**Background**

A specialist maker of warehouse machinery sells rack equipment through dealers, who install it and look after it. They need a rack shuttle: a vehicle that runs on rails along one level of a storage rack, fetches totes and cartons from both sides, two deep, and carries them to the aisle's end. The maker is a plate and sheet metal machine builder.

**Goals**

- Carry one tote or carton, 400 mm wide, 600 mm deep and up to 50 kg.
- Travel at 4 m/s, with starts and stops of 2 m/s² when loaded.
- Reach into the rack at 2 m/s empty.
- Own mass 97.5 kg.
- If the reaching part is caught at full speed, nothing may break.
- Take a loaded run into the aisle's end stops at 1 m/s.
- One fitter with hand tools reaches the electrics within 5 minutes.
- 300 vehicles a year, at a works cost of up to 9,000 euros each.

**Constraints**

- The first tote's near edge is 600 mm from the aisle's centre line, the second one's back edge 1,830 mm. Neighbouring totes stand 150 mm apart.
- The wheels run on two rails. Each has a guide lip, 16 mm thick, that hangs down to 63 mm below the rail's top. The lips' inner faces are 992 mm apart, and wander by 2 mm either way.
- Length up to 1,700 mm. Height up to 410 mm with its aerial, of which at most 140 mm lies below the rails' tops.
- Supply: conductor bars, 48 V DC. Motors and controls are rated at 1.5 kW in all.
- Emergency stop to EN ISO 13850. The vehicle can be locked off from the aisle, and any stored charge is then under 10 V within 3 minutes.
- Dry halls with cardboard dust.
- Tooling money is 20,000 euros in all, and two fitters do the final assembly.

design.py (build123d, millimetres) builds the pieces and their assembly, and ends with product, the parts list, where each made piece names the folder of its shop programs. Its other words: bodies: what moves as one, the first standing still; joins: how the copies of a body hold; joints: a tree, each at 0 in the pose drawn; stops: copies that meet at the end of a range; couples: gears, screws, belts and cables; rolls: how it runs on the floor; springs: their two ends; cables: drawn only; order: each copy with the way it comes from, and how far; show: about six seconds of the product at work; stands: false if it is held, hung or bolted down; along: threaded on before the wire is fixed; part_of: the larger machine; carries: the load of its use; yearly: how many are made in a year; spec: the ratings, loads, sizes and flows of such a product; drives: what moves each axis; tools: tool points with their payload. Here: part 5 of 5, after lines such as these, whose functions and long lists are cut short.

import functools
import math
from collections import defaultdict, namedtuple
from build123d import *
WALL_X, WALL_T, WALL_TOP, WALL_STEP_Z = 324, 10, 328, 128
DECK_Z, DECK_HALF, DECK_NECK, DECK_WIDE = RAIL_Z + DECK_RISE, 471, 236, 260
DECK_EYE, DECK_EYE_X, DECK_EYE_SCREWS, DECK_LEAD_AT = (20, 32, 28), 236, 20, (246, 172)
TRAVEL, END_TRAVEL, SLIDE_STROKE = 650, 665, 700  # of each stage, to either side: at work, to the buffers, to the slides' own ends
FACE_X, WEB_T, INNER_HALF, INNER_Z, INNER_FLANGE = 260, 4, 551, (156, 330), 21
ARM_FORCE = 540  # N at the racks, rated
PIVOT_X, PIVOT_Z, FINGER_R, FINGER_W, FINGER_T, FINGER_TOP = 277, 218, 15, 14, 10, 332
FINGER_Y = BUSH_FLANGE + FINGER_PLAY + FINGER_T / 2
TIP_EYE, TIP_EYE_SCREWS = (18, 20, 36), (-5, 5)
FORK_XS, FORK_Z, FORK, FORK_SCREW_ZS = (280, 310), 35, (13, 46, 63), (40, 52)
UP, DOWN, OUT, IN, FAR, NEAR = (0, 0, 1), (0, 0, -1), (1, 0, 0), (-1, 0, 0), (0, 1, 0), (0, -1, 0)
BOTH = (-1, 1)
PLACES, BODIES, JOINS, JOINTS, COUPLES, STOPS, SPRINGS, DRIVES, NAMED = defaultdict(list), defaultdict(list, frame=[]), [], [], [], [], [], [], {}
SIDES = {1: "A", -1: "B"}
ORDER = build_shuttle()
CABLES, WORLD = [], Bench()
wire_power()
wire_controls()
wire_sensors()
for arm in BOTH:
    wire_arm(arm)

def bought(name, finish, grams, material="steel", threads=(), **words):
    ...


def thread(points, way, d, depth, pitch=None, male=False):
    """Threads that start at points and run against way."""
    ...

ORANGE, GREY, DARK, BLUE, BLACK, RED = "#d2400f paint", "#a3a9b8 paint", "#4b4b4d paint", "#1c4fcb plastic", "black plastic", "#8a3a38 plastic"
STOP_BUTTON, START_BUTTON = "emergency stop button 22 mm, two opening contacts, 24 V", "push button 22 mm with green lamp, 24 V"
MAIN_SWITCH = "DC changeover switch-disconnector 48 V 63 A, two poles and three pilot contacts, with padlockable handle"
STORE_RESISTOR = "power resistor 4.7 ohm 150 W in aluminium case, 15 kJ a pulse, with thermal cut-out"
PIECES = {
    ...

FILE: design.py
    "Tip sensor": bought("photoelectric sensor 24 V 20 mA, background suppression", RED, 20, "plastic", thread([(0, y, 0) for y in TIP_EYE_SCREWS], DOWN, 3, 8)),
    "Overhang sensor": bought("time-of-flight photoelectric sensor 24 V 30 mA", "#8c8380 plastic", 30, "plastic"),
    "Slot sensor": bought("photoelectric sensor 24 V 20 mA, side looking", RED, 20, "plastic"),
    "Deck sensor": bought("retro-reflective light barrier 24 V 20 mA", BLACK, 20, "plastic", thread([(0, way * DECK_EYE_SCREWS / 2, 0) for way in BOTH], DOWN, 3, 8)),
    "Deck reflector": bought("prism reflector 32 x 24", BLACK, 8, "plastic", thread([(0, way * DECK_EYE_SCREWS / 2, 0) for way in BOTH], DOWN, 3, 8)),
    "Fork barrier": bought("fork light barrier, gap 20, 24 V 20 mA", "#55565a plastic", 50, "zinc", thread([(0, 0, z - FORK_Z) for z in FORK_SCREW_ZS], FAR, 3, 9)),
    "Current collector": bought("two-pole current collector with sprung copper-graphite shoes and fuse, 48 V 40 A", BLACK, 180, "plastic",
                                thread([(x, 0, z) for x in FORK_XS for z in FORK_SCREW_ZS], FAR, 3, 8)),
    "Proximity switch": bought("inductive proximity switch M12 x 1, 24 V, range 4 mm on all metals, with lock nut", "steel", 25, "brass", thread([(0, 0, 0)], UP, 12, WALL_T, male=True)),
    "Junction box": bought("sensor junction box, 4 x M8 and trunk socket", BLACK, 90, "plastic"),
    "Stop button": bought(STOP_BUTTON, "#c4c4cc plastic", 45, "plastic", thread([(0, 0, 0)], UP, 22, 14, 1, True)),
    "Stop button head": bought(STOP_BUTTON, "#d8432c plastic", 10, "plastic"),
    "Start button": bought(START_BUTTON, "#2f9140 plastic", 35, "plastic", thread([(0, 0, 0)], UP, 22, 14, 1, True)),
    "Start button head": bought(START_BUTTON, "#8b8b86 plastic", 5, "plastic"),
    "Panel nut": bought("panel nut M22 x 1", BLACK, 3, "plastic", thread([(0, 0, 5)], UP, 22, 5, 1)),
    "Antenna": bought("swivel rod antenna 2.4 / 5 GHz, bulkhead mount", "#a9a6a4 plastic", 15, "plastic", thread([(0, 0, 0)], UP, 6, 10, male=True)),
    "Antenna nut": {"bought": "ISO4035 M6"},
    "DIN rail": bought("top-hat rail 35 x 7.5 x 480", "zinc steel", 160),
    "Travel drive": bought("servo drive 48 V, 30 A rated, 80 A peak, with ramped safe stop, torque limit, safe torque off, brake output and chopper", BLACK, 650, "plastic"),
    "Arm drive": bought("servo drive 48 V, 12 A rated, 35 A peak, with safe torque off and brake output", BLACK, 350, "plastic"),
    "Braking resistor": bought("braking resistor 2 ohm 100 W in aluminium case", "aluminium", 250, "plastic"),
    "Precharge resistor": bought(STORE_RESISTOR, "aluminium", 300, "aluminium"),
    "Discharge resistor": bought(STORE_RESISTOR, "aluminium", 300, "aluminium"),
    "Supercapacitor": bought("supercapacitor module 54 V 11 F with balancing and a warning lamp from 5 V", "#2a3f8f plastic", 1600, "plastic"),
    "Drive contactor": bought("DC contactor 48 V 100 A with mirror contact, coil 24 V", BLACK, 300, "plastic"),
    "Charge contactor": bought("DC contactor 48 V 50 A, normally open, coil 24 V", BLACK, 200, "plastic"),
    "Blocking diode": bought("ideal diode module 80 V 50 A on a heat sink", "aluminium", 120, "aluminium"),
    "Main fuse": bought("fuse block 58 V with bus bars: 40 A, 60 A, 30 A, 60 A, 25 A and 10 A", BLACK, 300, "plastic"),
    "Main switch": bought(MAIN_SWITCH, BLACK, 450, "plastic"),
    "Main switch handle": bought(MAIN_SWITCH, "#c0281e plastic", 40, "plastic"),
    "Signal terminals": bought("plug-in terminal module 24 V, 48 ways", "grey plastic", 150, "plastic"),
    "PLC": bought("PLC 24 V 8 W with CANopen, two RS-485 ports, Ethernet and 24 inputs and outputs", "#5b6670 plastic", 550, "plastic"),
    "Safety relay": bought("two-channel safety relay 24 V, three instant and three delayed contacts of 6 A", "yellow plastic", 250, "plastic"),
    "Converter": bought("DC-DC converter 48 V to 24 V, 360 W", "aluminium", 600, "plastic"),
    "Fuse terminals": bought("fused distribution terminals 24 V: 4 A, 2 A, 1 A and 2 x 5 A", "grey plastic", 80, "plastic"),
    "Feed terminals": bought("plug-in terminal module 24 V, 8 ways", "grey plastic", 40, "plastic"),
    "Radio client": bought("industrial WLAN client 24 V 6 W", "#5b6670 plastic", 250, "plastic"),
}


TOTE_DRAG = 216  # N: a carton of 50 kg on the deck at a friction of 0.4, drawn at 0.4 m/s2
PULL_IN = 126  # of the middle stage: the near fingers have drawn a 600 tote to the deck's middle
PUSH_OUT = 576  # of the middle stage: the near fingers set a 600 tote down in the first place of the far shelf


def fingers(angle, *numbers):
    return {f"finger {letter}{number}": angle for letter in SIDES.values() for number in numbers}


def finger_tip(side):
    """Of an arm's near finger, as it stands."""
    return [side * (PIVOT_X - FINGER_R + FINGER_W / 2), -INNER_HALF - FINGER_Y, FINGER_TOP]

product = {
    "name": "Multi-shuttle for totes and cartons, double depth",
    "yearly": 300,
    "pieces": PIECES,
    "bodies": dict(BODIES),
    "joins": JOINS,
    "joints": JOINTS,
    "stops": STOPS,
    "couples": COUPLES,
    "springs": SPRINGS,
    "drives": DRIVES,
    "cables": CABLES,
    "order": ORDER,
    "stands": False,
    "part_of": "shuttle rack, on whose rails it runs",
    "rolls": {"along": [1, 0, 0], "driven_by": "travel",  # on two rails 120 above its underside, not on the floor
              "wheels": [["travel", NAMED["tyre", "A near"]], ["wheel B near", NAMED["tyre", "B near"]], ["wheel B far", NAMED["tyre", "B far"]]]},
    "tools": [{"on": "Deck-1", "at": [0, 0, DECK_Z], "payload_kg": 50},  # shelf and deck bear the tote; the fingers only drag it
              *[{"on": NAMED[f"finger {letter}1"], "at": finger_tip(side), "payload_kg": 0} for side, letter in SIDES.items()]],
    "carries": [{"on": ["Deck-1"], "newtons": 490}],
    "show": [
        {"move": {"travel": 540}, "seconds": 0.7},
        {"move": {"middle A": -TRAVEL}, "seconds": 0.8},
        {"move": fingers(90, 1, 3), "seconds": 0.3},
        {"move": {"middle A": PULL_IN}, "seconds": 1},
        {"move": fingers(0, 1, 3), "seconds": 0.3},
        {"move": {"middle A": 0}, "seconds": 0.3},
        {"move": {"travel": 0}, "seconds": 0.7},
        {"move": fingers(90, 1), "seconds": 0.3},
        {"move": {"middle A": PUSH_OUT}, "seconds": 0.9},
        {"move": fingers(0, 1), "seconds": 0.3},
        {"move": {"middle A": 0}, "seconds": 0.7},
    ],
    "spec": {
        "grams": 97500, "volts": 48, "watts": 1500,
        # The tote moves with both stages, so its drag counts twice at one of them.
        "work": [{"drive": "middle A", "by": "motor", "out": "inner A", "travel": 2 * END_TRAVEL, "newtons": 2 * TOTE_DRAG, "rated": ARM_FORCE}],
        "loads": [{"on": NAMED["finger A1"], "newtons": TOTE_DRAG, "way": list(NEAR), "at": finger_tip(1)},  # a skewed tote hangs on one finger
                  {"joint": "travel", "newton_metres": 20}],
    },
}
